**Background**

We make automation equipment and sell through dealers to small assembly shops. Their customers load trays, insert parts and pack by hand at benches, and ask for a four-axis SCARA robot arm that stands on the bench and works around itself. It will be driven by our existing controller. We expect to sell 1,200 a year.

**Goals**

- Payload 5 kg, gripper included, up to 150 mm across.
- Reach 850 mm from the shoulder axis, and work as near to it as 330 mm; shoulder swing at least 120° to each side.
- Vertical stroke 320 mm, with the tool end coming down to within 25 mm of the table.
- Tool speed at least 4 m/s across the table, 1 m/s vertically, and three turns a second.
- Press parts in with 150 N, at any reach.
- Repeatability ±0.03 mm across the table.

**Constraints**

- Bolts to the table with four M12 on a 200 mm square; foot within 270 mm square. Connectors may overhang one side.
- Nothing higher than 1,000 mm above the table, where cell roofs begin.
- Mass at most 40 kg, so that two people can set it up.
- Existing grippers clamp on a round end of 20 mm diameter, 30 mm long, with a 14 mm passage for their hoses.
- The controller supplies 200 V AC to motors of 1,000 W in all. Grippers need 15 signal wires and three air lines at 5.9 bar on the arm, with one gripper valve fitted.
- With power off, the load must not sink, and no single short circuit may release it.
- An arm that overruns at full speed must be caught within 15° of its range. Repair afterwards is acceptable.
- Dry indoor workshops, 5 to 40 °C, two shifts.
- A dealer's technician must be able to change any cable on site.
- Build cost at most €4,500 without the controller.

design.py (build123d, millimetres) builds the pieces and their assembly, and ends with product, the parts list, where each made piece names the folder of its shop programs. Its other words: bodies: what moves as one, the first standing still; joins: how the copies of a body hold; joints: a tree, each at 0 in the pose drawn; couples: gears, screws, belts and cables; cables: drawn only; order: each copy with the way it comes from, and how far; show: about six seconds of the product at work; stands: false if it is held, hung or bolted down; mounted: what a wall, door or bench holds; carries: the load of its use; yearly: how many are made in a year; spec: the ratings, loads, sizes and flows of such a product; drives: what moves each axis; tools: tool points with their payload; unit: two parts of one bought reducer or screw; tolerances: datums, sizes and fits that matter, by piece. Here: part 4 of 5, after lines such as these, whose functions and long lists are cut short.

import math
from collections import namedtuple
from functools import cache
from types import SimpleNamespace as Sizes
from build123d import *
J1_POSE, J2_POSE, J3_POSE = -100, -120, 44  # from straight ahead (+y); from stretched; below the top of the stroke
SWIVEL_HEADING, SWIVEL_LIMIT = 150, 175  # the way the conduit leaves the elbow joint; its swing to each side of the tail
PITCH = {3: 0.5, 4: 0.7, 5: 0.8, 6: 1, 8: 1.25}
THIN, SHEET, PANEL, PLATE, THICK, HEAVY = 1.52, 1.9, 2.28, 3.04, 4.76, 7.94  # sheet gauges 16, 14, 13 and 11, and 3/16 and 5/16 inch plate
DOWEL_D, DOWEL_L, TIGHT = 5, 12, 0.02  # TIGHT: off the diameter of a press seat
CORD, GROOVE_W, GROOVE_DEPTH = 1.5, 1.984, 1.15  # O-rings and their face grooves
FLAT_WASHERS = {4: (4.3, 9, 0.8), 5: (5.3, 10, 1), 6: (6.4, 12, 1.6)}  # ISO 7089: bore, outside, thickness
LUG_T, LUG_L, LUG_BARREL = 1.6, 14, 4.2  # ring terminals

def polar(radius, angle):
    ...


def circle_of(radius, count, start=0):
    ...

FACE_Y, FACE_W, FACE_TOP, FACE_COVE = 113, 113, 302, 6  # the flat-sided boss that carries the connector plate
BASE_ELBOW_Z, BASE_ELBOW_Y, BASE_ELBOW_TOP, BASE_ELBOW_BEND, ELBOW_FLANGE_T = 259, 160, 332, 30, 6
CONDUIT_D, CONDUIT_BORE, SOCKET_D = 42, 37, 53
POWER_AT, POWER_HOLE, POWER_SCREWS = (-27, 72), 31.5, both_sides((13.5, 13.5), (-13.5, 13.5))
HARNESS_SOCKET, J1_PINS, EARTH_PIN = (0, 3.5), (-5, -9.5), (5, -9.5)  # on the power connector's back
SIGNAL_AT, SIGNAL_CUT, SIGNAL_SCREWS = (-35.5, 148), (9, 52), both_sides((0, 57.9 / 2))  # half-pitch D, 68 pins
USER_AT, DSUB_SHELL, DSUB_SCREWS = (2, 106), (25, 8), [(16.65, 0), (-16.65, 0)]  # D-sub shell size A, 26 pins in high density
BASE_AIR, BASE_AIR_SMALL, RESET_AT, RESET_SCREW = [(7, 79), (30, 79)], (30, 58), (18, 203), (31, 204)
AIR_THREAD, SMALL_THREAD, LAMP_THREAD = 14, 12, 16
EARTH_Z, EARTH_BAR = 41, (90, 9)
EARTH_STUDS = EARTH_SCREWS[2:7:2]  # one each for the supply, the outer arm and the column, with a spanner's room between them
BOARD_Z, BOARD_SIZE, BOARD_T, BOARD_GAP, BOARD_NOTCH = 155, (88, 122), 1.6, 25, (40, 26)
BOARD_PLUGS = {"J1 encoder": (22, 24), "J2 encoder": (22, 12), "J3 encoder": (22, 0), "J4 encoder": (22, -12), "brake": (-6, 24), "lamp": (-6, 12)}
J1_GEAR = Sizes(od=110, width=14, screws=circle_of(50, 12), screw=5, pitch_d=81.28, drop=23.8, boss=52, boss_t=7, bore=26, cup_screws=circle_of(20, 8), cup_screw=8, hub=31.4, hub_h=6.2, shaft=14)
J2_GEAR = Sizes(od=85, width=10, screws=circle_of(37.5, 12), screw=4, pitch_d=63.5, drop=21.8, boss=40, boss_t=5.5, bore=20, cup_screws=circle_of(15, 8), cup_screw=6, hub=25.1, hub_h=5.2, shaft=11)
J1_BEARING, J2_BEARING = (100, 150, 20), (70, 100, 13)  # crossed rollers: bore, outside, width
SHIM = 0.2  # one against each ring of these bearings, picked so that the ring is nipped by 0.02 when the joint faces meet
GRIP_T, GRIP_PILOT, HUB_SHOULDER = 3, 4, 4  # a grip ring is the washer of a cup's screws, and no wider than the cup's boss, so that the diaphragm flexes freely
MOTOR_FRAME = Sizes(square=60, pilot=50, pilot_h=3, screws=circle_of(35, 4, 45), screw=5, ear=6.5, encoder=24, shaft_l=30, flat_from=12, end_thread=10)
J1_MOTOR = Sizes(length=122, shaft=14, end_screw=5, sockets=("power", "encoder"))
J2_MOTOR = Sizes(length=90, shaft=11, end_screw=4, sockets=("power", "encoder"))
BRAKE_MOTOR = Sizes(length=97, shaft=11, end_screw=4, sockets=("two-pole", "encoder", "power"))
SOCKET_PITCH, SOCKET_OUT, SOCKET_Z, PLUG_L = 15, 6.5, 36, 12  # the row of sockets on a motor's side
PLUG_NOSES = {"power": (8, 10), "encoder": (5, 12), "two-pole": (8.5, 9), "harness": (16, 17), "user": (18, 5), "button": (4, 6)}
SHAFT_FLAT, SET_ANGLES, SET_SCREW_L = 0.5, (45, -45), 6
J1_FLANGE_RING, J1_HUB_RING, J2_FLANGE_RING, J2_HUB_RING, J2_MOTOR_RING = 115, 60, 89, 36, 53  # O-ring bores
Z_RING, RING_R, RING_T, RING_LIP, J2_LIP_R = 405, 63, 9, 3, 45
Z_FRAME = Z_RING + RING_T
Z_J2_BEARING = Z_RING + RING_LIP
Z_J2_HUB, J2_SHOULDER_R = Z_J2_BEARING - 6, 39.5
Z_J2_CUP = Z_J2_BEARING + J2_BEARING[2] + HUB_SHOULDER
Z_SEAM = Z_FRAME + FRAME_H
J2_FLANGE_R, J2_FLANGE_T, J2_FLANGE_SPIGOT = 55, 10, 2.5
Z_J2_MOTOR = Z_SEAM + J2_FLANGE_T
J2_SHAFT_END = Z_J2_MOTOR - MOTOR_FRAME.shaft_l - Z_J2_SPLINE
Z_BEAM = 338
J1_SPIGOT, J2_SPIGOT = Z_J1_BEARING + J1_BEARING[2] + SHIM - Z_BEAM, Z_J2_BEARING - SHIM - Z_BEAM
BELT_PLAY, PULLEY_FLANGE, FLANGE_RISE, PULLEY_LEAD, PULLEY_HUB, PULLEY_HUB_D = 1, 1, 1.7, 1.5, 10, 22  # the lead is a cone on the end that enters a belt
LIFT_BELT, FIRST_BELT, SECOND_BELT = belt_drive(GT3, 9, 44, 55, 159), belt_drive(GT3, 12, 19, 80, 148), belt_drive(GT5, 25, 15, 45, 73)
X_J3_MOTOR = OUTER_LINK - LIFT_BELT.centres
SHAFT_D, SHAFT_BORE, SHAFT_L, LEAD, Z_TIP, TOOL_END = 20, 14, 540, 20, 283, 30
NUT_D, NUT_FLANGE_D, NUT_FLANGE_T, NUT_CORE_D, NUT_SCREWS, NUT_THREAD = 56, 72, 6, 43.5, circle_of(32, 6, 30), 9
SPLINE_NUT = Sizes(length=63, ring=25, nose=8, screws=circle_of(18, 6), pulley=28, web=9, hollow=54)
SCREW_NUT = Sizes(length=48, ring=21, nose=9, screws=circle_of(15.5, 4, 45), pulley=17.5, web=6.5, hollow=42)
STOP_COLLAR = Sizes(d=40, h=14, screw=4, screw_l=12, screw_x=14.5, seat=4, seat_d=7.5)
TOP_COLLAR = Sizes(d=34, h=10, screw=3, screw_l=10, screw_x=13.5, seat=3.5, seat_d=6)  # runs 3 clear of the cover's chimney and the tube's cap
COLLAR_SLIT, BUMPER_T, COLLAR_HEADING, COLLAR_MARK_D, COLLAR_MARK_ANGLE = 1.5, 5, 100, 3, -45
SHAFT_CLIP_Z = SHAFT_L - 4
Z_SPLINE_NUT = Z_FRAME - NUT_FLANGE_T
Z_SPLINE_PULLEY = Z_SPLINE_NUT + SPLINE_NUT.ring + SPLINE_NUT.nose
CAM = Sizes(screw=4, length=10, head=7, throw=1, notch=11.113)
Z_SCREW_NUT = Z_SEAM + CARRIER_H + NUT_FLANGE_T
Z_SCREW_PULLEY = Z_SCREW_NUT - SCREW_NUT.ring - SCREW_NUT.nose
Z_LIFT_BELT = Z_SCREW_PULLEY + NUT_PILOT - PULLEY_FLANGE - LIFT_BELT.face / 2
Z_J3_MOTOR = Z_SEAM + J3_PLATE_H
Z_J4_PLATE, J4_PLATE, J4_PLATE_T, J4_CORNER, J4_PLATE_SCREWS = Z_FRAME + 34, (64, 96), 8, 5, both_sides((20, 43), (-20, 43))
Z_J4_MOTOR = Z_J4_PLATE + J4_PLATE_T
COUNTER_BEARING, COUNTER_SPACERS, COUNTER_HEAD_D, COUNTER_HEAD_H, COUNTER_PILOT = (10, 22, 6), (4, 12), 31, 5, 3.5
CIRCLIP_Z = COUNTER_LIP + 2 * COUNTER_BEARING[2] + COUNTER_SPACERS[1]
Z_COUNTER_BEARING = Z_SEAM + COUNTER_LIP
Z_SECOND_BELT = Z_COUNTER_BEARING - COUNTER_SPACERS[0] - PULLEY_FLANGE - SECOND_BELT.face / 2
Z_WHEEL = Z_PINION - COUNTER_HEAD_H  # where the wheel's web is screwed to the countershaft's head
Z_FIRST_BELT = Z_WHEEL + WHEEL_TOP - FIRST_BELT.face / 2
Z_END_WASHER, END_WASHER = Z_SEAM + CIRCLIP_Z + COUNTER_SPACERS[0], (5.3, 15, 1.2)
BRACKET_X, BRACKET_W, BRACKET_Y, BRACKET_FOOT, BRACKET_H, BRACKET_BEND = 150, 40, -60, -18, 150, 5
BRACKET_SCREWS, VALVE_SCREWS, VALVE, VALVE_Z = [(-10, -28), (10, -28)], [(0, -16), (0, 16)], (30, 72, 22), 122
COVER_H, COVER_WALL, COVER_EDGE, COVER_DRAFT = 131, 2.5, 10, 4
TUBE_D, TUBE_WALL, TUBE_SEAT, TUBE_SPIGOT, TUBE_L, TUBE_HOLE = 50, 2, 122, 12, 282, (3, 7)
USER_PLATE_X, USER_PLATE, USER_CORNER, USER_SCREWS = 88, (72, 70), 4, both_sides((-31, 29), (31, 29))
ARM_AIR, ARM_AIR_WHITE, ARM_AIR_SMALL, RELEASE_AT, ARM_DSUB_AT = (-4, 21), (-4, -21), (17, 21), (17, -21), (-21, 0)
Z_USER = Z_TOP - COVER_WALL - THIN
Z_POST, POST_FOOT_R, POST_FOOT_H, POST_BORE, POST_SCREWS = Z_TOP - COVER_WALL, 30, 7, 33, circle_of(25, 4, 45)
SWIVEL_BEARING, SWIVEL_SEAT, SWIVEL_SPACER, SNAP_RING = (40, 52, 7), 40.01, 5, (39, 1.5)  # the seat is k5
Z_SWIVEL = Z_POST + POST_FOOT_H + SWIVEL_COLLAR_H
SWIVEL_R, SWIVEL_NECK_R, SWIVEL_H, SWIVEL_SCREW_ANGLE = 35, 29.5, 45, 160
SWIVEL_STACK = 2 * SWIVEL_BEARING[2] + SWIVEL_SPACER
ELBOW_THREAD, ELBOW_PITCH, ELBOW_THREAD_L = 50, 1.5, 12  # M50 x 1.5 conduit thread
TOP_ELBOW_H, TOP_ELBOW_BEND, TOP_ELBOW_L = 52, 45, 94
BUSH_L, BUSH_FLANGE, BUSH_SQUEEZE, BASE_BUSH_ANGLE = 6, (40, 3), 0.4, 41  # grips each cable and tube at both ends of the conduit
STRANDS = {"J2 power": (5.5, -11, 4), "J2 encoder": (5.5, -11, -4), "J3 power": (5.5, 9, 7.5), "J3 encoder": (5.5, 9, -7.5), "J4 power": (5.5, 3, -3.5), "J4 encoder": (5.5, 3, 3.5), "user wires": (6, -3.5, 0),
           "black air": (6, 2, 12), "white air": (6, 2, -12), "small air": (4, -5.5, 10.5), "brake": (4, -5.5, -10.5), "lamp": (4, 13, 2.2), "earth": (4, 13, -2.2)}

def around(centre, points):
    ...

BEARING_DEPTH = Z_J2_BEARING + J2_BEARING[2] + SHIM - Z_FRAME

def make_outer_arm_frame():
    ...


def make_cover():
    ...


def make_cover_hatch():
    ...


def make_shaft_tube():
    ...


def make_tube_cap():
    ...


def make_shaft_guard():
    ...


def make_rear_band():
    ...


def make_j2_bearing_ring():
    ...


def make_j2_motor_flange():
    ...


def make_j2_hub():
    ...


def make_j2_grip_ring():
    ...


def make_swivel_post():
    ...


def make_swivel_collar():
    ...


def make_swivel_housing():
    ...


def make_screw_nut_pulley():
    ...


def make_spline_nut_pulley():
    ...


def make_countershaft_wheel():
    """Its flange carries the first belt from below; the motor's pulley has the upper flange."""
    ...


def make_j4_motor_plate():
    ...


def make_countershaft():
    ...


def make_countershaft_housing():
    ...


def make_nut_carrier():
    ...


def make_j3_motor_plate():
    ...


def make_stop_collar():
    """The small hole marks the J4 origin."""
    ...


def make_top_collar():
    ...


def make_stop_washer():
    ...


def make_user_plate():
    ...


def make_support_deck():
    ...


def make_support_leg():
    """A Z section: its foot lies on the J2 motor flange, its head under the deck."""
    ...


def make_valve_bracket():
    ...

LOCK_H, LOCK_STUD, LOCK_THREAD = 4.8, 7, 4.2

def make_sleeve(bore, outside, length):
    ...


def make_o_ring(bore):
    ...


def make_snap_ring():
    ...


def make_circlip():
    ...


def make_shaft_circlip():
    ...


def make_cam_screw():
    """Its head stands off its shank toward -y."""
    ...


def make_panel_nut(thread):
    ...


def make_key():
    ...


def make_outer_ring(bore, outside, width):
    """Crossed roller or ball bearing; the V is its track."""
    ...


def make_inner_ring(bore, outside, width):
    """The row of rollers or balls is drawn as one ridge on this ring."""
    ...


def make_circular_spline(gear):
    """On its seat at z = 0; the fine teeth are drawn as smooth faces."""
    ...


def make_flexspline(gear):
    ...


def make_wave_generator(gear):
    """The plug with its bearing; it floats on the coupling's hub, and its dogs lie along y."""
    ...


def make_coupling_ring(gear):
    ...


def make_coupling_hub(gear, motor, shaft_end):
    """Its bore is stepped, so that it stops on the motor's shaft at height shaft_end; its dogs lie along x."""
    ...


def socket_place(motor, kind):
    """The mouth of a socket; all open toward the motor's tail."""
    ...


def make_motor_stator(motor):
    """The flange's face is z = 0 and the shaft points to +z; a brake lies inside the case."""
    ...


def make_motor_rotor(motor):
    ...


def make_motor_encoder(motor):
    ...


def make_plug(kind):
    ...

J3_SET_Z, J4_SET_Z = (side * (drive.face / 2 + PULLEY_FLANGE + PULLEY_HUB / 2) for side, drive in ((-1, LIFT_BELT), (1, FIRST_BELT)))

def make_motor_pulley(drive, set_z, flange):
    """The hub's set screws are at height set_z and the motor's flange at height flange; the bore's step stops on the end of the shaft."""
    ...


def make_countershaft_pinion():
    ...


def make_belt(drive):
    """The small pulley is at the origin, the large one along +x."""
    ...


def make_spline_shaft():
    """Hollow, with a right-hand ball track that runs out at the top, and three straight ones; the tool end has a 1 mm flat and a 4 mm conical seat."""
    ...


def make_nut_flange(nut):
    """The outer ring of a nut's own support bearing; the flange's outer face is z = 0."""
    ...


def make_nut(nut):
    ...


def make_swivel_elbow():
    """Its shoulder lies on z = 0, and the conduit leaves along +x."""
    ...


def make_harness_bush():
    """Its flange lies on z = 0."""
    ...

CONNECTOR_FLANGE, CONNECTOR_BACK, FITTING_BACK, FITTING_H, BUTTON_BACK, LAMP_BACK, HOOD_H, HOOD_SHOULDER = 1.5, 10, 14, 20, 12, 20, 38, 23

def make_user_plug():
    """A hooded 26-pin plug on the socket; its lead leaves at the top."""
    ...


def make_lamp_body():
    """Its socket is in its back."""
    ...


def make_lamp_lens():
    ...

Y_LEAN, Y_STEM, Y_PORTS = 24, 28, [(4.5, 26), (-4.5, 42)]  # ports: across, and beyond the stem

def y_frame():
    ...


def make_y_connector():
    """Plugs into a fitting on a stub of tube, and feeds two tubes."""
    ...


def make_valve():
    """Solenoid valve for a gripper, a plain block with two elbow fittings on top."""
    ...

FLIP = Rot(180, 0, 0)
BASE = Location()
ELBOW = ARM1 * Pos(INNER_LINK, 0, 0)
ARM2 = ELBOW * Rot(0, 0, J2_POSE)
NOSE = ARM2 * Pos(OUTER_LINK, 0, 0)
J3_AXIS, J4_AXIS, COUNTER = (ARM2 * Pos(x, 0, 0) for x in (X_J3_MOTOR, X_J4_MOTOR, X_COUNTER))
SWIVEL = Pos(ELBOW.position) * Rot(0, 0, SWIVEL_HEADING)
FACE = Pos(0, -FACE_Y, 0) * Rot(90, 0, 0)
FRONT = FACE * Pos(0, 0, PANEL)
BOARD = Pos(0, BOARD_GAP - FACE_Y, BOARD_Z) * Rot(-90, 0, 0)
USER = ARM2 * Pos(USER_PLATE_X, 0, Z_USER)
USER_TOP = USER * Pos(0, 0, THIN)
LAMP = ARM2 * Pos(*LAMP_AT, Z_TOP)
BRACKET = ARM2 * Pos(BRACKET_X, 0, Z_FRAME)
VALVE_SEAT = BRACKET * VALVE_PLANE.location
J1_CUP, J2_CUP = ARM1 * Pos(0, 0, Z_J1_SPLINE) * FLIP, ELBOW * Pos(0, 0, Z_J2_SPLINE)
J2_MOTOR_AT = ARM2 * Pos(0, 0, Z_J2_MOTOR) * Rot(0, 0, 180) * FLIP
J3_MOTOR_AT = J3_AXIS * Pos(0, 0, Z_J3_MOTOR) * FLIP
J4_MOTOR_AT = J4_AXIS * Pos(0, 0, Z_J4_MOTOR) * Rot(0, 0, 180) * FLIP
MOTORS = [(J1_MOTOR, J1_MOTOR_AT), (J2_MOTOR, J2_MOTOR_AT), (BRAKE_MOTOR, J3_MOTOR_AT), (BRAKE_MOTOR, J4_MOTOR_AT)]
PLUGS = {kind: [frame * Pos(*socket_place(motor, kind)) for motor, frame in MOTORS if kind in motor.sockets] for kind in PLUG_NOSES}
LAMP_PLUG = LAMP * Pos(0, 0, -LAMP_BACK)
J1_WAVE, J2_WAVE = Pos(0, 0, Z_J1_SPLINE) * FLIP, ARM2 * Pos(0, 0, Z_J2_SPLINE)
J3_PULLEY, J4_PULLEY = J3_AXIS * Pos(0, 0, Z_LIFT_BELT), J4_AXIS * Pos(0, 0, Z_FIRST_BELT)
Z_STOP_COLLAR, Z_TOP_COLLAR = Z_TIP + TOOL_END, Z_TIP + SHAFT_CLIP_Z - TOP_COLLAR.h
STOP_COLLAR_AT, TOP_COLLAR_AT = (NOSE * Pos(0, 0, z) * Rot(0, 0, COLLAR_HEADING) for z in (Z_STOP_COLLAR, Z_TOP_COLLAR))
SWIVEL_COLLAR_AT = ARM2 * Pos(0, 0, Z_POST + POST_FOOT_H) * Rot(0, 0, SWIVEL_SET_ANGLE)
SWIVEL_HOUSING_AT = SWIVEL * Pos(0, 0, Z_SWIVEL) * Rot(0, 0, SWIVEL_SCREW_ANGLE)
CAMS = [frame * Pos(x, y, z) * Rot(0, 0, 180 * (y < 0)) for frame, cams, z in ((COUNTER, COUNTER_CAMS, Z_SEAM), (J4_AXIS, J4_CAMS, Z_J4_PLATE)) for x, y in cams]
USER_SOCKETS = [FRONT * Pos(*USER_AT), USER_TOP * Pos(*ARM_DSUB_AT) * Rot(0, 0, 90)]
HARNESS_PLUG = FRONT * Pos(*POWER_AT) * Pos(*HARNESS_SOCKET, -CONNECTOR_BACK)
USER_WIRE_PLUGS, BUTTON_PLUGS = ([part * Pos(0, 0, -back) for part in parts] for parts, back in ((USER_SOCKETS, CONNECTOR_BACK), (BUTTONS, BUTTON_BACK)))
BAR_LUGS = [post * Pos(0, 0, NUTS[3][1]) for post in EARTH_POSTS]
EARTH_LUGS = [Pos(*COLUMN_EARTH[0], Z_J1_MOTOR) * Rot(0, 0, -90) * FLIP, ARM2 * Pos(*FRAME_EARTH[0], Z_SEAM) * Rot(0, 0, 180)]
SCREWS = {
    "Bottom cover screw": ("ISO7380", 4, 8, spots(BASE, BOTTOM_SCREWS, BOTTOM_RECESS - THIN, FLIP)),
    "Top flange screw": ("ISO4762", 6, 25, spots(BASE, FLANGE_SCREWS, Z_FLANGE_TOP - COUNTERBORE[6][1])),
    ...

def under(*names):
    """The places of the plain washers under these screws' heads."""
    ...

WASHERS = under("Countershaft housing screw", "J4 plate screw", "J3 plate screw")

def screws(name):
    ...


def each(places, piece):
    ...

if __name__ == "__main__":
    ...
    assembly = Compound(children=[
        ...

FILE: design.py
        *each(under("J2 hub screw"), make_sleeve(*FLAT_WASHERS[5])),  # J2 hub washer
        ELBOW * Pos(0, 0, Z_J2_HUB) * make_j2_hub(),  # J2 hub-1
        ELBOW * Pos(0, 0, Z_J2_HUB + GROOVE_DEPTH / 2) * make_o_ring(J2_HUB_RING),  # J2 hub O-ring-1
        ELBOW * Pos(0, 0, Z_J2_BEARING) * make_inner_ring(*J2_BEARING),  # J2 bearing inner ring-1
        ARM2 * Pos(0, 0, Z_J2_BEARING) * make_outer_ring(*J2_BEARING),  # J2 bearing outer ring-1
        ELBOW * Pos(0, 0, Z_BEAM + J2_SPIGOT) * make_sleeve(J2_BEARING[0] + 0.1, 2 * J2_SHOULDER_R, SHIM),  # J2 inner shim-1
        ARM2 * Pos(0, 0, Z_FRAME + BEARING_DEPTH - SHIM) * make_sleeve(2 * J2_LIP_R, J2_BEARING[1] - 0.1, SHIM),  # J2 outer shim-1
        ARM2 * Pos(0, 0, Z_RING) * make_j2_bearing_ring(),  # J2 bearing ring-1
        ARM2 * Pos(0, 0, Z_FRAME) * make_outer_arm_frame(),  # Outer arm frame-1
        J2_CUP * make_flexspline(J2_GEAR),  # J2 flexspline-1
        ELBOW * Pos(0, 0, Z_J2_CUP + J2_GEAR.boss_t + GRIP_T) * FLIP * make_j2_grip_ring(),  # J2 grip ring-1
        J2_WAVE * make_circular_spline(J2_GEAR),  # J2 circular spline-1
        J2_WAVE * make_wave_generator(J2_GEAR),  # J2 wave generator-1
        J2_WAVE * make_coupling_ring(J2_GEAR),  # J2 coupling ring-1
        J2_WAVE * make_coupling_hub(J2_GEAR, J2_MOTOR, J2_SHAFT_END),  # J2 coupling hub-1
        ARM2 * Pos(0, 0, Z_SEAM - J2_FLANGE_SPIGOT) * make_j2_motor_flange(),  # J2 motor flange-1
        ARM2 * Pos(0, 0, Z_SEAM + GROOVE_DEPTH / 2) * make_o_ring(J2_FLANGE_RING),  # J2 flange O-ring-1
        ARM2 * Pos(0, 0, Z_J2_MOTOR - GROOVE_DEPTH / 2) * make_o_ring(J2_MOTOR_RING),  # J2 motor O-ring-1
        J2_MOTOR_AT * make_motor_stator(J2_MOTOR),  # J2 motor stator-1
        ARM2 * Pos(0, 0, Z_J2_MOTOR) * FLIP * make_motor_rotor(J2_MOTOR),  # J2 motor rotor-1
        J2_MOTOR_AT * make_motor_encoder(J2_MOTOR),  # J2 encoder-1
        J4_AXIS * Pos(0, 0, Z_J4_PLATE) * make_j4_motor_plate(),  # J4 motor plate-1
        J4_MOTOR_AT * make_motor_stator(BRAKE_MOTOR),  # J4 motor stator-1
        J4_AXIS * Pos(0, 0, Z_J4_MOTOR) * FLIP * make_motor_rotor(BRAKE_MOTOR),  # J4 motor rotor-1
        J4_MOTOR_AT * make_motor_encoder(BRAKE_MOTOR),  # J4 encoder-1
        J4_PULLEY * make_motor_pulley(FIRST_BELT, J4_SET_Z, Z_J4_MOTOR - Z_FIRST_BELT),  # J4 motor pulley-1
        J4_PULLEY * make_belt(FIRST_BELT),  # J4 first belt-1
        COUNTER * Pos(0, 0, Z_SEAM) * make_countershaft_housing(),  # Countershaft housing-1
        *each([COUNTER * Pos(0, 0, Z_COUNTER_BEARING + z) for z in (0, COUNTER_BEARING[2] + COUNTER_SPACERS[1])], make_outer_ring(*COUNTER_BEARING)),  # Countershaft bearing outer ring
        *each([COUNTER * Pos(0, 0, Z_COUNTER_BEARING + z) for z in (0, COUNTER_BEARING[2] + COUNTER_SPACERS[1])], make_inner_ring(*COUNTER_BEARING)),  # Countershaft bearing inner ring
        COUNTER * Pos(0, 0, Z_COUNTER_BEARING + COUNTER_BEARING[2]) * make_sleeve(10.1, 13, COUNTER_SPACERS[1]),  # Bearing spacer-1
        *each([COUNTER * Pos(0, 0, z - COUNTER_SPACERS[0]) for z in (Z_COUNTER_BEARING, Z_END_WASHER)], make_sleeve(10.1, 13, COUNTER_SPACERS[0])),  # Pinion spacer
        COUNTER * Pos(0, 0, Z_SEAM + CIRCLIP_Z) * make_circlip(),  # Countershaft circlip-1
        COUNTER * Pos(0, 0, Z_WHEEL) * make_countershaft(),  # Countershaft-1
        COUNTER * Pos(0, 0, Z_WHEEL) * make_key(),  # Countershaft key-1
        COUNTER * Pos(0, 0, Z_SECOND_BELT) * make_countershaft_pinion(),  # Countershaft pinion-1
        COUNTER * Pos(0, 0, Z_WHEEL) * make_countershaft_wheel(),  # Countershaft wheel-1
        COUNTER * Pos(0, 0, Z_END_WASHER) * make_sleeve(*END_WASHER),  # End washer-1
        COUNTER * Pos(0, 0, Z_SECOND_BELT) * make_belt(SECOND_BELT),  # J4 second belt-1
        NOSE * Pos(0, 0, Z_SPLINE_NUT) * make_nut_flange(SPLINE_NUT),  # Spline nut flange-1
        NOSE * Pos(0, 0, Z_SPLINE_NUT) * make_nut(SPLINE_NUT),  # Spline nut-1
        NOSE * Pos(0, 0, Z_SPLINE_PULLEY) * make_spline_nut_pulley(),  # Spline nut pulley-1
        J3_AXIS * Pos(0, 0, Z_SEAM) * make_j3_motor_plate(),  # J3 motor plate-1
        J3_MOTOR_AT * make_motor_stator(BRAKE_MOTOR),  # J3 motor stator-1
        J3_MOTOR_AT * make_motor_rotor(BRAKE_MOTOR),  # J3 motor rotor-1
        J3_MOTOR_AT * make_motor_encoder(BRAKE_MOTOR),  # J3 encoder-1
        J3_PULLEY * make_motor_pulley(LIFT_BELT, J3_SET_Z, Z_J3_MOTOR - Z_LIFT_BELT),  # J3 motor pulley-1
        J3_PULLEY * make_belt(LIFT_BELT),  # J3 belt-1
        NOSE * Pos(0, 0, Z_SEAM) * make_nut_carrier(),  # Nut carrier-1
        NOSE * Pos(0, 0, Z_SCREW_NUT) * FLIP * make_nut_flange(SCREW_NUT),  # Screw nut flange-1
        NOSE * Pos(0, 0, Z_SCREW_NUT) * FLIP * make_nut(SCREW_NUT),  # Screw nut-1
        NOSE * Pos(0, 0, Z_SCREW_PULLEY) * FLIP * make_screw_nut_pulley(),  # Screw nut pulley-1
        NOSE * Pos(0, 0, Z_TIP) * make_spline_shaft(),  # Spline shaft-1
        STOP_COLLAR_AT * make_stop_collar(),  # Stop collar-1
        NOSE * Pos(0, 0, Z_STOP_COLLAR + STOP_COLLAR.h) * make_stop_washer(),  # Stop washer-1
        TOP_COLLAR_AT * make_top_collar(),  # Top collar-1
        NOSE * Pos(0, 0, Z_TOP_COLLAR - BUMPER_T) * make_sleeve(SHAFT_D + 0.1, TOP_COLLAR.d, BUMPER_T),  # Top buffer-1
        NOSE * Pos(0, 0, Z_TIP + SHAFT_CLIP_Z) * make_shaft_circlip(),  # Shaft circlip-1
        NOSE * Pos(0, 0, Z_FRAME) * make_shaft_guard(),  # Shaft guard-1
        *each(PLUGS["power"], make_plug("power")),  # Motor plug
        *each(PLUGS["encoder"], make_plug("encoder")),  # Encoder plug
        *each(PLUGS["two-pole"] + [LAMP_PLUG], make_plug("two-pole")),  # Two-pole plug

        HARNESS_PLUG * make_plug("harness"),  # Harness plug-1
        *each(USER_WIRE_PLUGS, make_plug("user")),  # User wire plug
        *each(BUTTON_PLUGS, make_plug("button")),  # Button plug
        *each(CAMS, make_cam_screw()),  # Cam screw
        *each(WASHERS, make_sleeve(*FLAT_WASHERS[4])),  # Washer
        *each([ARM2 * Pos(0, 0, Z_J2_MOTOR) * Rot(0, 0, angle) for angle in (0, 180)], make_support_leg()),  # Support leg
        ARM2 * Pos(0, 0, Z_USER - PLATE) * make_support_deck(),  # Support deck-1
        ARM2 * Pos(0, 0, Z_POST) * make_swivel_post(),  # Swivel post-1
        SWIVEL_COLLAR_AT * make_swivel_collar(),  # Swivel collar-1
        *each([ARM2 * Pos(0, 0, Z_SWIVEL + z) for z in (0, SWIVEL_BEARING[2] + SWIVEL_SPACER)], make_inner_ring(*SWIVEL_BEARING)),  # Swivel bearing inner ring
        *each([ARM2 * Pos(0, 0, Z_SWIVEL + z) for z in (0, SWIVEL_BEARING[2] + SWIVEL_SPACER)], make_outer_ring(*SWIVEL_BEARING)),  # Swivel bearing outer ring
        ARM2 * Pos(0, 0, Z_SWIVEL + SWIVEL_BEARING[2]) * make_sleeve(40.1, 44, SWIVEL_SPACER),  # Swivel spacer-1
        ARM2 * Pos(0, 0, Z_SWIVEL + SWIVEL_STACK) * make_snap_ring(),  # Swivel snap ring-1
        SWIVEL_HOUSING_AT * make_swivel_housing(),  # Swivel housing-1
        SWIVEL * Pos(0, 0, Z_SWIVEL + SWIVEL_H) * make_swivel_elbow(),  # Swivel elbow-1
        *each([FACE * Pos(0, BASE_ELBOW_Z) * FLIP * Rot(0, 0, BASE_BUSH_ANGLE), ARM2 * Pos(0, 0, Z_POST + BUSH_FLANGE[1]) * FLIP], make_harness_bush()),  # Harness bush
        ARM2 * Pos(0, 0, Z_SEAM) * make_cover(),  # Cover-1
        ARM2 * Pos(0, 0, Z_SEAM) * make_cover_hatch(),  # Cover hatch-1
        NOSE * Pos(0, 0, Z_SEAM + TUBE_SEAT) * make_shaft_tube(),  # Shaft tube-1
        NOSE * Pos(0, 0, Z_SEAM + TUBE_SEAT + TUBE_L) * make_tube_cap(),  # Tube cap-1
        LAMP * make_lamp_body(),  # Lamp-1
        LAMP * make_lamp_lens(),  # Lamp lens-1
        LAMP * Pos(0, 0, -COVER_WALL - 3) * make_panel_nut(LAMP_THREAD),  # Lamp nut-1
        USER * make_user_plate(),  # User plate-1
        USER_SOCKETS[1] * make_user_plug(),  # User plug-1
        USER_TOP * Pos(*ARM_AIR_WHITE) * make_y_connector(),  # Y connector-1
        ARM2 * Pos(0, 0, Z_FRAME) * make_rear_band(),  # Rear band-1
        BRACKET * make_valve_bracket(),  # Valve bracket-1
        VALVE_SEAT * make_valve(),  # Gripper valve-1
        *screws("Bottom cover screw"),  # Bottom cover screw
        *screws("Top flange screw"),  # Top flange screw
        *screws("J1 stop bolt"),  # J1 stop bolt
        *screws("Gear housing screw"),  # Gear housing screw
        *screws("J1 spline screw"),  # J1 spline screw
        *screws("J1 cup screw"),  # J1 cup screw
        *screws("J1 flange screw"),  # J1 flange screw
        *screws("J1 motor screw"),  # J1 motor screw
        *screws("J1 end screw"),  # J1 end screw
        *screws("J1 set screw"),  # J1 set screw
        *screws("J1 hub screw"),  # J1 hub screw
        *screws("J2 hub screw"),  # J2 hub screw
        *screws("Elbow cover screw"),  # Elbow cover screw
        *screws("Bearing ring screw"),  # Bearing ring screw
        *screws("J2 cup screw"),  # J2 cup screw
        *screws("J2 spline screw"),  # J2 spline screw
        *screws("J2 flange screw"),  # J2 flange screw
        *screws("J2 keeper screw"),  # J2 keeper screw
        *screws("J2 motor screw"),  # J2 motor screw
        *screws("J2 end screw"),  # J2 end screw
        *screws("J2 set screw"),  # J2 set screw
        *screws("J2 stop bolt"),  # J2 stop bolt
        *screws("Stop pin"),  # Stop pin
        *screws("Stop tongue screw"),  # Stop tongue screw
        *screws("Spline nut screw"),  # Spline nut screw
        *screws("Screw nut screw"),  # Screw nut screw
        *screws("Spline pulley screw"),  # Spline pulley screw
        *screws("Screw pulley screw"),  # Screw pulley screw
        *screws("Carrier screw"),  # Carrier screw
        *screws("J3 plate screw"),  # J3 plate screw
        *screws("J4 plate screw"),  # J4 plate screw
        *screws("Countershaft housing screw"),  # Countershaft housing screw
        *screws("Countershaft end screw"),  # Countershaft end screw
        *screws("Wheel screw"),  # Wheel screw
        *screws("J3 motor screw"),  # J3 motor screw
        *screws("J4 motor screw"),  # J4 motor screw
        *screws("J3 set screw"),  # J3 set screw
        *screws("J4 set screw"),  # J4 set screw
        *screws("Collar screw"),  # Collar screw
        *screws("Top collar screw"),  # Top collar screw
        *screws("Guard screw"),  # Guard screw
        *screws("Band screw"),  # Band screw
        *screws("Bracket screw"),  # Bracket screw
        *screws("Valve screw"),  # Valve screw
        *screws("Cover screw"),  # Cover screw
        *screws("Hatch screw"),  # Hatch screw
        *screws("User plate screw"),  # User plate screw
        *screws("User plug screw"),  # User plug screw
        *screws("Swivel post screw"),  # Swivel post screw
        *screws("Swivel set screw"),  # Swivel set screw
        *screws("Swivel keeper screw"),  # Swivel keeper screw
        *screws("Connector plate screw"),  # Connector plate screw
        *screws("Base elbow screw"),  # Base elbow screw
        *screws("Connector screw"),  # Connector screw
        *screws("Standoff screw"),  # Standoff screw
        *screws("Board screw"),  # Board screw
        *screws("Earth bar screw"),  # Earth bar screw
        *screws("Earth stud"),  # Earth stud
        *screws("Earth screw"),  # Earth screw
    ])


# ================================================================ cables
def toward(frame, way):
    return [round(v, 4) for v in ((frame * Pos(*way)).position - frame.position).normalized()]


def point(frame, *place):
    return [round(v, 2) for v in (frame * Pos(*place)).position]


def via(body, frame, *stations):
    """Stations of a cable on one body, each a place and a heading in that frame."""
    return [[body, point(frame, *place), toward(frame, way)] for place, way in stations]


def backward(stations):
    return [[body, place, [-v for v in way]] for body, place, way in stations[::-1]]


RISE, FALL, AHEAD, ASTERN, INWARD, OUT = (0, 0, 1), (0, 0, -1), (1, 0, 0), (-1, 0, 0), (0, 1, 0), (0, -1, 0)
Z_TOP_ELBOW = Z_SWIVEL + SWIVEL_H + TOP_ELBOW_H
# 765 mm of conduit, bent to about R100; 700 are needed when the arm points straight ahead
CONDUIT = (via("base", BASE, ((0, -BASE_ELBOW_Y, BASE_ELBOW_TOP - 30), RISE), ((0, -BASE_ELBOW_Y, BASE_ELBOW_TOP), RISE), ((1, -113, 425), (0.03, 0.82, 0.58)), ((21, -13, 464), (0.4, 0.88, 0.25)))
           + via("inner arm", BASE, ((86, 70, 490), (0.77, 0.59, 0.26)), ((180, 99, 531), (0.85, -0.09, 0.51)), ((257, 60, 596), (0.58, -0.52, 0.63)), ((325, 7, 664), (0.68, -0.42, 0.6)))
           + via("swivel", SWIVEL, ((TOP_ELBOW_L, 0, Z_TOP_ELBOW), ASTERN), ((TOP_ELBOW_L - 30, 0, Z_TOP_ELBOW), ASTERN)))
HARNESS = (via("base", BASE, ((0, BUSH_FLANGE[1] - FACE_Y, BASE_ELBOW_Z), OUT), ((0, BASE_ELBOW_BEND - BASE_ELBOW_Y, BASE_ELBOW_Z), OUT), ((0, -BASE_ELBOW_Y, BASE_ELBOW_Z + BASE_ELBOW_BEND), RISE)) + CONDUIT[1:-1]
           + via("swivel", SWIVEL, ((TOP_ELBOW_BEND, 0, Z_TOP_ELBOW), ASTERN), ((0, 0, Z_TOP_ELBOW - TOP_ELBOW_BEND), FALL))
           + via("outer arm", ARM2, ((0, 0, Z_POST + BUSH_FLANGE[1] + BUSH_L), FALL), ((0, 0, Z_POST), FALL)))
Z_RISER, FAN_BEND = 195, 23  # where the cables stand side by side behind the board; their bend under the swivel


def strand(x, y):
    """One cable's way from behind the board into the outer arm; it leaves the swivel at (x, y)."""
    offset, last, stations = (ARM2 * Pos(x, y)).position - ARM2.position, Vector(FALL), []
    for body, place, way in HARNESS[::-1]:
        turn = last.cross(Vector(way))
        if turn.length > 1e-3:
            offset = offset.rotate(Axis((0, 0, 0), turn), last.get_angle(Vector(way)))
        stations.insert(0, [body, [round(v, 2) for v in Vector(place) + offset], way])
        last = Vector(way)
    (x, y, z), up = stations[0][1], offset.Z
    bend = 25 + 0.3 * up
    return via("base", BASE, ((x, 0.5 * up - 57, Z_RISER), RISE), ((x, y + 0.7 * bend, z - 0.3 * bend), (0, -1, 1))) + stations


def from_plate(at, back):
    """Up behind the board, from a part on the connector plate."""
    x, z = at
    return via("base", BASE, ((x, back - FACE_Y - PANEL, z), INWARD), ((x, -58, z + 38), RISE))


def from_board(name):
    x, y = BOARD_PLUGS[name]
    return via("base", BOARD, ((x, y, BOARD_T), RISE), ((x, y - 23, 25), (0, -1, 0)))


def into_plug(body, joint, kind, run=20):
    motor, frame = MOTORS[joint - 1]
    x, y, z = socket_place(motor, kind)
    return via(body, frame, ((x, y, z - PLUG_L - run), RISE), ((x, y, z - PLUG_L), RISE))


def in_arm(*stations):
    return via("outer arm", ARM2, *stations)


def under_plate(at, back):
    """Up into a part on the user plate."""
    x, y, z = USER_PLATE_X + at[0], at[1], Z_USER + THIN - back
    return in_arm(((x - 23, y, z - 21), (1, 0, -0.1)), ((x, y, z), RISE))


def cable(d, finish, *ways):
    return {"d": d, "finish": finish, "through": [station for way in ways for station in way]}


def through_conduit(name, finish, start, heading, *ways):
    """Under the swivel it turns to this heading: level over the J2 motor, or slanting down behind it."""
    d, x, y = STRANDS[name]
    fall = 0.5 * (heading > 90)
    ahead, across = polar(FAN_BEND * (1 - 0.7 * fall), heading)
    riser, *rest = strand(x, y)
    return cable(d, finish, start, [riser] * (start[-1][1][2] < Z_RISER - 45), rest, in_arm(((x + ahead, y + across, Z_POST - FAN_BEND * (1 - 0.35 * fall)), (*polar(1, heading), -1.2 * fall))), *ways)


def from_lug(body, lug):
    return via(body, lug, ((LUG_L, 0, LUG_BARREL / 2), AHEAD))


def from_earth_bar(k):
    x = EARTH_STUDS[k][0]
    return from_lug("base", BAR_LUGS[k]) + via("base", BASE, ((x / 2, -92, EARTH_Z + LUG_L + 16), INWARD))


J1_LEAD, EARTH_LEAD = (from_plate(pin, CONNECTOR_BACK)[:1] for pin in around(POWER_AT, [J1_PINS, EARTH_PIN]))
ARM_POWER = [from_plate(pin, CONNECTOR_BACK + PLUG_L) for pin in around(around(POWER_AT, [HARNESS_SOCKET])[0], circle_of(4.5, 3, 90))]
UNDER_RELEASE = via("outer arm", BUTTON_PLUGS[1], ((0, 0, -PLUG_L), RISE))
X_J3_PLUGS = X_J3_MOTOR + MOTOR_FRAME.square / 2 + SOCKET_OUT
Y_FRAME = USER_TOP * Pos(*ARM_AIR_WHITE) * y_frame()
Y_VALVE, Z_VALVE = BRACKET_Y - THICK - VALVE[2] / 2, Z_FRAME + VALVE_Z
AIR_TUBE_D = 5
# the loop of the valve's tube beside the outer arm: places and headings
TUBE_LOOP = [((146, -44, 726), (0.85, -0.15, 0.45)), ((240, -59, 743), (1, 0, 0)), ((330, -63, 709), (0.7, 0, -0.7)), ((361, -63, 649), (0.1, 0, -1)), ((338, -66, 569), (-0.5, 0, -0.85))]

# Supply rails, all from the controller, which holds the mains fuses, the drivers with their overload trips, the contactors and the two-channel stop circuit:
#   motor phases, 200 V AC, by the power connector: J1 2.6 A (8 A peak), J2, J3 and J4 1.6 A (5 A) each, in 4 x 0.75 mm2 to the motors' power plugs
#   5 V, 0.33 A, from the converter on the relay board: four encoders, 80 mA each, with their data pairs, to the motors' encoder plugs
#   3.6 V backup, 0.1 mA, from the lithium cell on the relay board (two years without mains), to the encoders, which warn when it runs low; a supercapacitor holds for 20 minutes while it is changed;
#   the reset button on the plate clears their turn count
#   24 V, 0.1 A, by the signal connector and the relay board, fused: the 5 V converter, the motor-on lamp (20 mA) and the release button, whose make and break contacts are only inputs to the controller; its plug's four wires are 24 V, the lamp's return and these two
#   24 V, 0.6 A, for the J3 and J4 brakes alone, fused on the board: the stop circuit's two channels switch one pole each, and the controller reads both poles back, so no single short holds the brakes off;
#   their lead carries no other wire, and a 33 V Zener clamp on the board lets them close quickly. With the motors off, a fresh press of the release button, which must change both its contacts, frees them for ten seconds at most
#   protective earth, 2.5 mm2, from the power connector to the earth bar and on to a screw of its own in the column and in the outer arm; the inner arm holds no wire
#   user lines: 17 wires (30 V, 1 A) from socket to socket, 15 for the gripper and two for its valve; three air tubes, 0.59 MPa
# The harness is made and tested on the bench, and is changed as a unit: each of its leads ends in a plug or a ring terminal, and each tube in a push-in fitting.
CABLES = [
    cable(CONDUIT_D, "black plastic", CONDUIT),
    # the leads that stay in the column hang in loops, so that the connector plate draws out far enough to unplug them
    cable(5.5, "orange rubber", J1_LEAD, via("base", BASE, ((-34, -20, 45), INWARD), ((-10, 12, 55), (1, 0, 0.4)), ((10, -15, 85), (0, -1, 1))), into_plug("base", 1, "power", 60)),
    cable(5.5, "green rubber", from_board("J1 encoder")[:1], via("base", BASE, ((26, -62, 112), (0.3, 0.3, -1)), ((42, -10, 62), INWARD), ((5, 32, 70), ASTERN), ((-22, -2, 92), (0, -1, 0.7))), into_plug("base", 1, "encoder", 60)),
    through_conduit("J2 power", "orange rubber", ARM_POWER[0], 175, in_arm(((-40, 7.5, 551), FALL)), into_plug("outer arm", 2, "power", 2)),
    through_conduit("J2 encoder", "green rubber", from_board("J2 encoder"), 185, in_arm(((-40, -7.5, 551), FALL)), into_plug("outer arm", 2, "encoder", 2)),
    through_conduit("J3 power", "orange rubber", ARM_POWER[1], 4, in_arm(((85, 12, 557), (1, 0.1, 0)), ((155, 35, 568), (1, 0, 0.15)), ((203, 35, 575), AHEAD), ((X_J3_PLUGS, 23, 562), (0, -1, -1))),
                    into_plug("outer arm", 3, "power", 2)),
    through_conduit("J3 encoder", "green rubber", from_board("J3 encoder"), -4, in_arm(((85, -12, 557), (1, -0.1, 0)), ((155, -35, 564), (1, 0, 0.1)), ((204, -35, 567), AHEAD), ((X_J3_PLUGS, -18, 567), INWARD)),
                    into_plug("outer arm", 3, "encoder", 8)),
    through_conduit("J4 power", "orange rubber", ARM_POWER[2], 0, into_plug("outer arm", 4, "power", 30)),
    through_conduit("J4 encoder", "green rubber", from_board("J4 encoder"), 0, into_plug("outer arm", 4, "encoder", 30)),
    through_conduit("user wires", "grey rubber", from_plate(USER_AT, CONNECTOR_BACK + PLUG_L), 0,
                    via("outer arm", USER_WIRE_PLUGS[1], ((0, PLUG_NOSES["user"][1] / 2 + 1, -PLUG_L / 2), OUT))),
    through_conduit("black air", "black plastic", from_plate(BASE_AIR[0], FITTING_BACK), 10, under_plate(ARM_AIR, FITTING_BACK)),
    through_conduit("white air", "white plastic", from_plate(BASE_AIR[1], FITTING_BACK), -10, under_plate(ARM_AIR_WHITE, FITTING_BACK)),
    through_conduit("small air", "black plastic", from_plate(BASE_AIR_SMALL, FITTING_BACK), 20, under_plate(ARM_AIR_SMALL, FITTING_BACK)),
    # the brakes' lead loops on from J4's plug to J3's
    through_conduit("brake", "red rubber", from_board("brake"), 20, into_plug("outer arm", 4, "two-pole", 30)),
    cable(3, "red rubber", backward(into_plug("outer arm", 4, "two-pole", 12)),
          in_arm(((58, 0, 534), OUT), ((61, -24, 543), (0.5, -1, 0.6)), ((85, -35, 553), (1, 0, 0.15)), ((160, -34, 556), AHEAD), ((210, -34, 555), AHEAD), ((X_J3_PLUGS, -22, 555), INWARD)),
          into_plug("outer arm", 3, "two-pole", 4)),
    # the lamp's pair loops on from the release button's plug, and hangs between the motors, so that it is plugged in while the cover is still up
    through_conduit("lamp", "red rubber", from_board("lamp"), -20, in_arm(((88, -21, 557), AHEAD)), UNDER_RELEASE),
    cable(3, "red rubber", backward(UNDER_RELEASE), in_arm(((114, -13, 558), (1, 1, 0)), ((135, 9, 556), (1, 0.8, -0.5)), ((143, 16, 537), FALL), ((143, 16, 485), FALL), ((143, 1, 470), OUT), ((143, -14, 485), RISE)),
          via("outer arm", LAMP_PLUG, ((0, 0, -PLUG_L - 10), RISE), ((0, 0, -PLUG_L), RISE))),
    cable(4, "yellow green rubber", EARTH_LEAD, via("base", BASE, ((-30, -70, 44), (0, 1, -0.3)), ((-20, -44, 57), (0.4, 0, 1))), backward(from_earth_bar(0))),
    through_conduit("earth", "yellow green rubber", from_earth_bar(1) + via("base", BASE, ((-3, -50, 120), RISE)), -25, in_arm(((64, -34, 548), (0.6, -0.4, -0.7)), ((88, -42, 495), (0.4, 0, -1))),
                    backward(from_lug("outer arm", EARTH_LUGS[1]))),
    cable(4, "yellow green rubber", from_earth_bar(2), via("base", BASE, ((52, -20, 50), (0.3, 1, 0)), ((62, 15, 90), RISE), ((50, -58, 222), RISE)), backward(from_lug("base", EARTH_LUGS[0]))),
    cable(1.5, "grey plastic", via("base", FRONT, ((*SIGNAL_AT, -CONNECTOR_BACK), FALL), ((*SIGNAL_AT, -PANEL - BOARD_GAP), FALL))),  # ribbon
    cable(2, "red rubber", via("base", FRONT, ((*RESET_AT, -BUTTON_BACK - PLUG_L), FALL), ((*RESET_AT, -PANEL - BOARD_GAP), FALL))),
    # the gripper valve's exhaust hose, its lead and its tube; the Y connector's other port serves the gripper
    cable(9, "black rubber", in_arm(((BRACKET_X - VALVE[0] / 2, Y_VALVE, Z_VALVE + 29), ASTERN), ((60, Y_VALVE, Z_VALVE + 39), (-1, 0, 0.05)))),
    cable(9, "black rubber", in_arm(((USER_PLATE_X + ARM_DSUB_AT[0], 0, Z_USER + THIN + HOOD_H), (0.75, -0.1, 0.65)), ((110, -12, 647), (1, -0.4, -0.1)), ((158, -52, 604), (0.75, -0.4, -0.55)),
                                    ((201, -74, 563), (0, -0.1, -1)), ((BRACKET_X + VALVE[0] / 2, Y_VALVE, Z_VALVE - 8), ASTERN))),
    *[cable(AIR_TUBE_D, "yellow plastic", via("outer arm", Y_FRAME, ((0, port, Y_STEM + end), RISE)), in_arm(*[((x, y + math.copysign(AIR_TUBE_D / 2, port), z), way) for (x, y, z), way in TUBE_LOOP]),
            in_arm(((250, Y_VALVE, Z_VALVE - 18 + port), ASTERN), ((BRACKET_X + VALVE[0] / 2, Y_VALVE, Z_VALVE - 24 + port), ASTERN))) for port, end in Y_PORTS[:1]],
]


# ================================================================ parts list and order of assembly
def one(*names):
    return [f"{name}-1" for name in names]


def many(name, count, first=1):
    return [f"{name}-{k}" for k in range(first, first + count)]


def set_of(*names):
    return [copy for name in names for copy in many(name, len(SCREWS[name][3]))]


def made(folder, material, finish, **more):
    return {"folder": folder, "material": material, "finish": finish, **more}


def bought(what, material, finish, grams, **more):
    return {"bought": what, "material": material, "finish": finish, "grams": grams, **more}


def thread(male, d, pitch, start, end):
    return {"male": male, "d": d, "pitch": pitch, "from": list(start), "to": list(end)}


def set_threads(inner, outer, z):
    return [thread(False, 4, PITCH[4], (*polar(inner, angle), z), (*polar(outer, angle), z)) for angle in SET_ANGLES]


def panel_thread(d, back):
    return [thread(True, d, 1, (0, 0, 0), (0, 0, -back))]


def nut_thread(d):
    return [thread(False, d, 1, (0, 0, 0), (0, 0, 3))]


def pulley_threads(nut):
    return [thread(False, 5, PITCH[5], (x, y, nut.ring + nut.nose), (x, y, nut.ring + nut.nose - NUT_THREAD)) for x, y in nut.screws]


def motor_pieces(joint, motor, rating, grams):
    what, end = f"AC servo motor with absolute encoder, 200 V, {rating}, 60 mm flange, 3000 rpm rated, 5000 rpm at most", MOTOR_FRAME.shaft_l
    tapped = [thread(False, motor.end_screw, PITCH[motor.end_screw], (0, 0, end), (0, 0, end - MOTOR_FRAME.end_thread))]
    return {f"{joint} motor stator": bought(what, "steel", "black paint", 0.7 * grams), f"{joint} motor rotor": bought(what, "steel", "bright steel", 0.22 * grams, threads=tapped),
            f"{joint} encoder": bought(what, "PBT-GF30", "red plastic", 0.08 * grams)}


def gear_pieces(joint, gear, what, grams):
    return {f"{joint} circular spline": bought(what, "cast iron", "grey steel", 0.5 * grams), f"{joint} flexspline": bought(what, "alloy steel", "bright steel", 0.2 * grams),
            f"{joint} wave generator": bought(what, "bearing steel", "bright steel", 0.24 * grams), f"{joint} coupling ring": bought(what, "alloy steel", "bright steel", 0.01 * grams),
            f"{joint} coupling hub": bought(what, "alloy steel", "bright steel", 0.05 * grams, threads=set_threads(gear.shaft / 2, gear.hub / 2, gear.width + gear.hub_h / 2))}


def bearing_pieces(name, what, outer, inner):
    return {f"{name} outer ring": bought(what, "bearing steel", "ground steel", outer), f"{name} inner ring": bought(what, "bearing steel", "ground steel", inner)}


def belt_piece(drive, grams):
    form = drive.form
    return bought(f"timing belt {form.pitch}GT, round-tooth {form.pitch} mm, {drive.width} wide, endless, {drive.teeth * form.pitch} long, {drive.teeth} teeth", "rubber", "black rubber", grams, flexible=True)


def pulley_piece(drive, teeth, bore, steel, grams, **more):
    what = f"timing pulley {drive.form.pitch}GT, hobbed without backlash, {teeth} teeth, {drive.width} mm belt, {bore}"
    return bought(what, "steel C45", "blackened steel", grams, **more) if steel else bought(f"{what}, hard anodised", "aluminium 7075", "grey anodised aluminium", grams, **more)


def gauged(size, d, z):
    """A seat or pilot of this diameter round the piece's axis, and its band on the size as drawn."""
    return {"at": [d / 2, 0, z], "size": size}


def put(copies, way=RISE, travel=200, frame=BASE):
    return {"put": [copies] if isinstance(copies, str) else copies, "from": toward(frame, way), "travel": travel}


def first(*copies):
    return {"put": list(copies)}


def drive_in(name, *numbers):
    """Screws go in along their own axes; those that lie alike go in together."""
    _, _, length, places = SCREWS[name]
    ways = {}
    for k in numbers or range(1, len(places) + 1):
        ways.setdefault(tuple(toward(places[k - 1], RISE)), []).append(f"{name}-{k}")
    return [put(copies, way, length + 25) for way, copies in ways.items()]


def from_the_side(name, side, *numbers):
    """Screws under an overhang are brought in level, and then driven down."""
    lift = SCREWS[name][2] + 25
    return {"put": [f"{name}-{k}" for k in numbers], "path": [[0, 0, lift], [round(100 * v, 2) for v in toward(ARM2, (0, side, 0))]]}


def plug_in(joint):
    plugs = [f"Motor plug-{joint}", f"Encoder plug-{joint}"] + [f"Two-pole plug-{joint - 2}"] * (joint > 2)
    return put(plugs, FALL, 100, MOTORS[joint - 1][1])


def motor_parts(joint):
    return one(f"{joint} motor stator", f"{joint} motor rotor", f"{joint} encoder")


def wave_parts(joint):
    return one(f"{joint} wave generator", f"{joint} coupling ring", f"{joint} coupling hub")


def rings(name, k=1):
    return [f"{name} outer ring-{k}", f"{name} inner ring-{k}"]


def group(name, *steps):
    return {"group": name, "steps": list(steps)}


def looped(belt):
    """A belt is slipped over its small, flanged pulley on the bench. Its large pulley has no flange, and enters the loop by its coned end while the slots leave the belt slack."""
    return {"put": [belt], "in_place": "threaded"}


def hinge(name, on, frame, z, moves=None, **more):
    return {"name": name, "type": "hinge", "on": on, "moves": moves or name, "at": point(frame, 0, 0, z), "axis": [0, 0, 1], **more}


PAINT, CREAM, BARE, ZINC = "#e6e2d8 paint", "#f3ead0 plastic", "aluminium", "zinc steel"
CAST, BAR, SHEET_STEEL, MILD_STEEL, STAINLESS = "aluminium A356", "aluminium 6061-T6", "steel DC01", "mild steel S235", "stainless steel 304"
SCREW_SPLINE = "ball screw spline 20 x 20, hollow, with two rotary nuts, 540 long, ends machined"
WITH_BRAKE = "200 W, 0.64 N m, with a spring-applied 24 V holding brake of 0.64 N m"
PILOT_LAMP = "pilot lamp 16 mm, orange dome, LED 24 V 20 mA, with socket"

SWIVEL_POSE = SWIVEL_HEADING - (270 + J1_POSE + J2_POSE)  # from over the tail

product = {
    "name": "SCARA robot, 850 mm reach",
    "yearly": 1200,
    "pieces": {
        "Base": made("base", CAST, PAINT),
        "Bottom cover": made("bottom_cover", SHEET_STEEL, ZINC),
        "Top flange": made("top_flange", BAR, BARE),
        "J1 gear housing": made("j1_gear_housing", BAR, BARE),
        "J1 motor flange": made("j1_motor_flange", BAR, BARE),
        "J1 hub": made("j1_hub", BAR, BARE),
        "J1 grip ring": made("j1_grip_ring", "steel C45", "blackened steel"),
        "Connector plate": made("connector_plate", STAINLESS, "stainless steel"),
        "Earth bar": made("earth_bar", "brass C260", "brass"),
        "Relay board": made("relay_board", "FR4", "green plastic"),
        "Inner arm": made("inner_arm", CAST, PAINT),
        "Stop tongue": made("stop_tongue", MILD_STEEL, ZINC),
        "Shoulder cap": made("shoulder_cap", "ABS", "#33477d plastic"),
        "Elbow cover": made("elbow_cover", SHEET_STEEL, PAINT),
        "J2 hub": made("j2_hub", BAR, BARE),
        "J2 grip ring": made("j2_grip_ring", "steel C45", "blackened steel"),
        "J2 bearing ring": made("j2_bearing_ring", BAR, BARE),
        "J2 motor flange": made("j2_motor_flange", BAR, BARE),
        "Outer arm frame": made("outer_arm_frame", CAST, PAINT),
        "J3 motor plate": made("j3_motor_plate", BAR, BARE),
        "J4 motor plate": made("j4_motor_plate", BAR, BARE),
        "Countershaft housing": made("countershaft_housing", BAR, BARE),
        "Countershaft": made("countershaft", "steel C45", "bright steel"),
        "Nut carrier": made("nut_carrier", BAR, BARE),
        "Stop collar": made("stop_collar", "steel C45", "nickel"),
        "Top collar": made("top_collar", "steel C45", "nickel"),
        "Stop washer": made("stop_washer", "TPU", "#7d4a40 rubber"),
        "Shaft guard": made("shaft_guard", "ABS", "#dcc48a plastic"),
        "Support leg": made("support_leg", SHEET_STEEL, ZINC),
        "Support deck": made("support_deck", SHEET_STEEL, ZINC),
        "Swivel post": made("swivel_post", BAR, BARE),
        "Swivel collar": made("swivel_collar", BAR, BARE),
        "Swivel housing": made("swivel_housing", BAR, BARE, threads=[thread(False, ELBOW_THREAD, ELBOW_PITCH, (0, 0, SWIVEL_H), (0, 0, SWIVEL_H - ELBOW_THREAD_L - 2))]),
        "Cover": made("cover", "ABS", CREAM),
        "Cover hatch": made("cover_hatch", "ABS", CREAM),
        "Shaft tube": made("shaft_tube", "ABS", "#f1ece0 plastic"),
        "Tube cap": made("tube_cap", "rubber NBR", "#3c3c40 rubber"),
        "User plate": made("user_plate", STAINLESS, "stainless steel"),
        "Rear band": made("rear_band", STAINLESS, "stainless steel"),
        "Valve bracket": made("valve_bracket", SHEET_STEEL, ZINC),
        **motor_pieces("J1", J1_MOTOR, "400 W, 1.27 N m", 1300),
        **motor_pieces("J2", J2_MOTOR, "200 W, 0.64 N m", 900),
        **motor_pieces("J3", BRAKE_MOTOR, WITH_BRAKE, 1150),
        **motor_pieces("J4", BRAKE_MOTOR, WITH_BRAKE, 1150),
        **gear_pieces("J1", J1_GEAR, "strain wave reducer, cup component set 32, 80 to 1, 118 N m rated, 229 N m repeated peak, output boss drilled for 8 x M8, Oldham coupling with a stepped bore", 890),
        **gear_pieces("J2", J2_GEAR, "strain wave reducer, cup component set 25, 80 to 1, 63 N m rated, 115 N m repeated peak, output boss drilled for 8 x M6, Oldham coupling with a stepped bore", 420),
        **bearing_pieces("J1 bearing", "crossed roller bearing 100 x 150 x 20, sealed, 50.9 kN", 832, 618),
        **bearing_pieces("J2 bearing", "crossed roller bearing 70 x 100 x 13, sealed, 27.7 kN", 200, 150),
        **bearing_pieces("Countershaft bearing", "ball bearing 6900 ZZ, 10 x 22 x 6", 6, 4),
        **bearing_pieces("Swivel bearing", "ball bearing 6808 ZZ, 40 x 52 x 7", 17, 16),
        "Spline shaft": bought(SCREW_SPLINE, "hardened steel", "ground steel", 650),
        "Spline nut": bought(SCREW_SPLINE, "hardened steel", "ground steel", 370, threads=pulley_threads(SPLINE_NUT)),
        "Spline nut flange": bought(SCREW_SPLINE, "hardened steel", "ground steel", 240),
        "Screw nut": bought(SCREW_SPLINE, "hardened steel", "ground steel", 340, threads=pulley_threads(SCREW_NUT)),
        "Screw nut flange": bought(SCREW_SPLINE, "hardened steel", "ground steel", 210),
        "J3 belt": belt_piece(LIFT_BELT, 10),
        "J4 first belt": belt_piece(FIRST_BELT, 13),
        "J4 second belt": belt_piece(SECOND_BELT, 33),
        "J3 motor pulley": pulley_piece(LIFT_BELT, LIFT_BELT.small, "stepped bore 11", False, 48, threads=set_threads(BRAKE_MOTOR.shaft / 2, PULLEY_HUB_D / 2, J3_SET_Z)),
        "Screw nut pulley": pulley_piece(LIFT_BELT, LIFT_BELT.large, "bored and drilled to order", False, 50),
        "J4 motor pulley": pulley_piece(FIRST_BELT, FIRST_BELT.small, "one flange, stepped bore 11", True, 40, threads=set_threads(BRAKE_MOTOR.shaft / 2, PULLEY_HUB_D / 2, J4_SET_Z)),
        "Countershaft wheel": pulley_piece(FIRST_BELT, FIRST_BELT.large, "one flange, bored and drilled to order", False, 73),
        "Countershaft pinion": pulley_piece(SECOND_BELT, SECOND_BELT.small, "bore 10, keyway, no hub", True, 58),
        "Spline nut pulley": pulley_piece(SECOND_BELT, SECOND_BELT.large, "bored and drilled to order", False, 165),
        "Cam screw": bought("eccentric cam screw M4 x 10, head 7, 1 off centre", "alloy steel", "blackened steel", 2, threads=[thread(True, CAM.screw, PITCH[CAM.screw], (0, 0, 0), (0, 0, -CAM.length))]),
        "Countershaft key": bought("parallel key DIN6885 A 3 x 3 x 22, steel C45", "steel C45", "bright steel", 1.4),
        "Bearing spacer": bought("spacer sleeve 10 x 13 x 12", "steel", "bright steel", 5),
        "Pinion spacer": bought("spacer sleeve 10 x 13 x 4", "steel", "bright steel", 1.7),
        "Swivel spacer": bought("spacer ring 40 x 44 x 5", "steel", "bright steel", 10),
        "Swivel snap ring": bought("snap ring SW 40, groove 39 x 1.5", "spring steel", "blackened steel", 3.4, flexible=True),
        "Countershaft circlip": bought("bore circlip DIN 472 22 x 1, groove 23 x 1.1", "spring steel", "blackened steel", 1),
        "Shaft circlip": bought("shaft circlip DIN 471 20 x 1.2, groove 19 x 1.3", "spring steel", "blackened steel", 1.3),
        "Top buffer": bought("urethane washer 20 x 34 x 5, 90 Shore A", "TPU", "black rubber", 3.5),
        "End washer": bought("mudguard washer 5.3 x 15 x 1.2", "steel", ZINC, 1.5),
        "Board standoff": bought("hexagon standoff M3 x 25, female", "brass", "nickel", 4, threads=[thread(False, 3, PITCH[3], (0, 0, 0), (0, 0, BOARD_GAP))]),
        "Stop buffer": bought("urethane bumper sleeve 12.5 x 24 x 8, 90 Shore A", "TPU", "black rubber", 3),
        "Stop pad": bought("self-adhesive urethane pad 20 x 7 x 3, 90 Shore A", "TPU", "black rubber", 0.5),
        "J1 outer shim": bought("shim ring 136 x 150 x 0.2", "steel", "bright steel", 5),
        "J1 inner shim": bought("shim ring 100 x 112 x 0.2", "steel", "bright steel", 3),
        "J2 outer shim": bought("shim ring 90 x 100 x 0.2", "steel", "bright steel", 2.3),
        "J2 inner shim": bought("shim ring 70 x 79 x 0.2", "steel", "bright steel", 1.6),
        "Connector nut": {"bought": "ISO4032 M3"},
        "Earth nut": {"bought": "ISO4032 M3"},
        "Base elbow nut": {"bought": "ISO4032 M4"},
        "Earth stud washer": bought("spring lock washer M3, DIN 127 B, 3.1 x 6.2 x 0.8", "spring steel", ZINC, 0.1),
        "Earth screw washer": bought("spring lock washer M4, DIN 127 B, 4.1 x 7.6 x 0.9", "spring steel", ZINC, 0.2),
        "Earth bar terminal": bought("bare ring terminal 2.5 mm2, M3", "copper", "tin", 1),

        "Earth terminal": bought("bare ring terminal 2.5 mm2, M4", "copper", "tin", 1),
        "Screw lock": bought("D-sub screw lock M3, 4.8 high", "brass", "nickel", 1,
                             threads=[thread(True, 3, PITCH[3], (0, 0, 0), (0, 0, -LOCK_STUD)), thread(False, 3, PITCH[3], (0, 0, LOCK_H), (0, 0, LOCK_H - LOCK_THREAD))]),
        "J1 oil seal": bought("rotary shaft seal 14 x 24 x 6, type A, nbr", "rubber", "black rubber", 4),
        "J1 hub O-ring": {"bought": f"ORING {J1_HUB_RING}x{CORD}"},
        "J1 flange O-ring": {"bought": f"ORING {J1_FLANGE_RING}x{CORD}"},
        "J2 hub O-ring": {"bought": f"ORING {J2_HUB_RING}x{CORD}"},
        "J2 flange O-ring": {"bought": f"ORING {J2_FLANGE_RING}x{CORD}"},
        "J2 motor O-ring": {"bought": f"ORING {J2_MOTOR_RING}x{CORD}"},
        "Dowel": {"bought": f"ISO2338 {DOWEL_D}x{DOWEL_L}"},
        "Washer": {"bought": "ISO7089 M4"},
        "J1 hub washer": {"bought": "ISO7089 M6"},
        "J2 hub washer": {"bought": "ISO7089 M5"},
        "Motor plug": bought("keyed servo power plug with latch, 4 poles, 250 V 9 A", "PA6", "white plastic", 3),
        "Encoder plug": bought("keyed encoder plug with latch, 6 poles, 50 V 1 A", "PA6", "black plastic", 2),
        "Two-pole plug": bought("keyed round plug with latch, 2 poles, 30 V 3 A", "PA6", "grey plastic", 2),
        "Harness plug": bought("keyed round plug with latch, 12 poles, 250 V 7 A", "PA6", "black plastic", 8),
        "User wire plug": bought("keyed plug with latch, 18 poles, 50 V 1 A", "PA6", "grey plastic", 2),
        "Button plug": bought("keyed signal plug with latch, 4 poles, 30 V 1 A", "PA6", "white plastic", 0.6),
        "Base elbow": bought("conduit elbow 90 degrees with flange, for 42 mm corrugated conduit", "PA6", "#26282a plastic", 120),
        "Swivel elbow": bought("conduit elbow 90 degrees M50 x 1.5, for 42 mm corrugated conduit", "PA6", "#26282a plastic", 100, threads=[thread(True, ELBOW_THREAD, ELBOW_PITCH, (0, 0, 0), (0, 0, -ELBOW_THREAD_L))]),
        "Harness bush": bought("slit multi-cable strain-relief bush for a 33 mm hole, 13 ways of 4 to 6 mm", "TPE", "black rubber", 7),
        "Power connector": bought("circular bulkhead connector, 18 pins, 250 V 13 A, with a keyed 12-pole socket and six crimp contacts behind", "PA6-GF30", "black plastic", 25),
        "Signal connector": bought("half-pitch D connector, 68 pins, panel mount", "steel", "#6b655c steel", 18),
        "User socket": bought("high-density D-sub socket, 26 pins, shell size A, panel mount, with a keyed header behind", "steel", "#86a5c4 plastic", 9),
        "User plug": bought("high-density D-sub plug, 26 pins, shell size A, with metal hood", "zinc", "#8c877c steel", 40),
        "Black air fitting": bought("bulkhead push-in union 6 mm, M14 x 1, black", "brass", "black plastic", 16, threads=panel_thread(AIR_THREAD, FITTING_BACK)),
        "White air fitting": bought("bulkhead push-in union 6 mm, M14 x 1, white", "brass", "#d8d2c4 plastic", 16, threads=panel_thread(AIR_THREAD, FITTING_BACK)),
        "Small air fitting": bought("bulkhead push-in union 4 mm, M12 x 1, black", "brass", "black plastic", 12, threads=panel_thread(SMALL_THREAD, FITTING_BACK)),
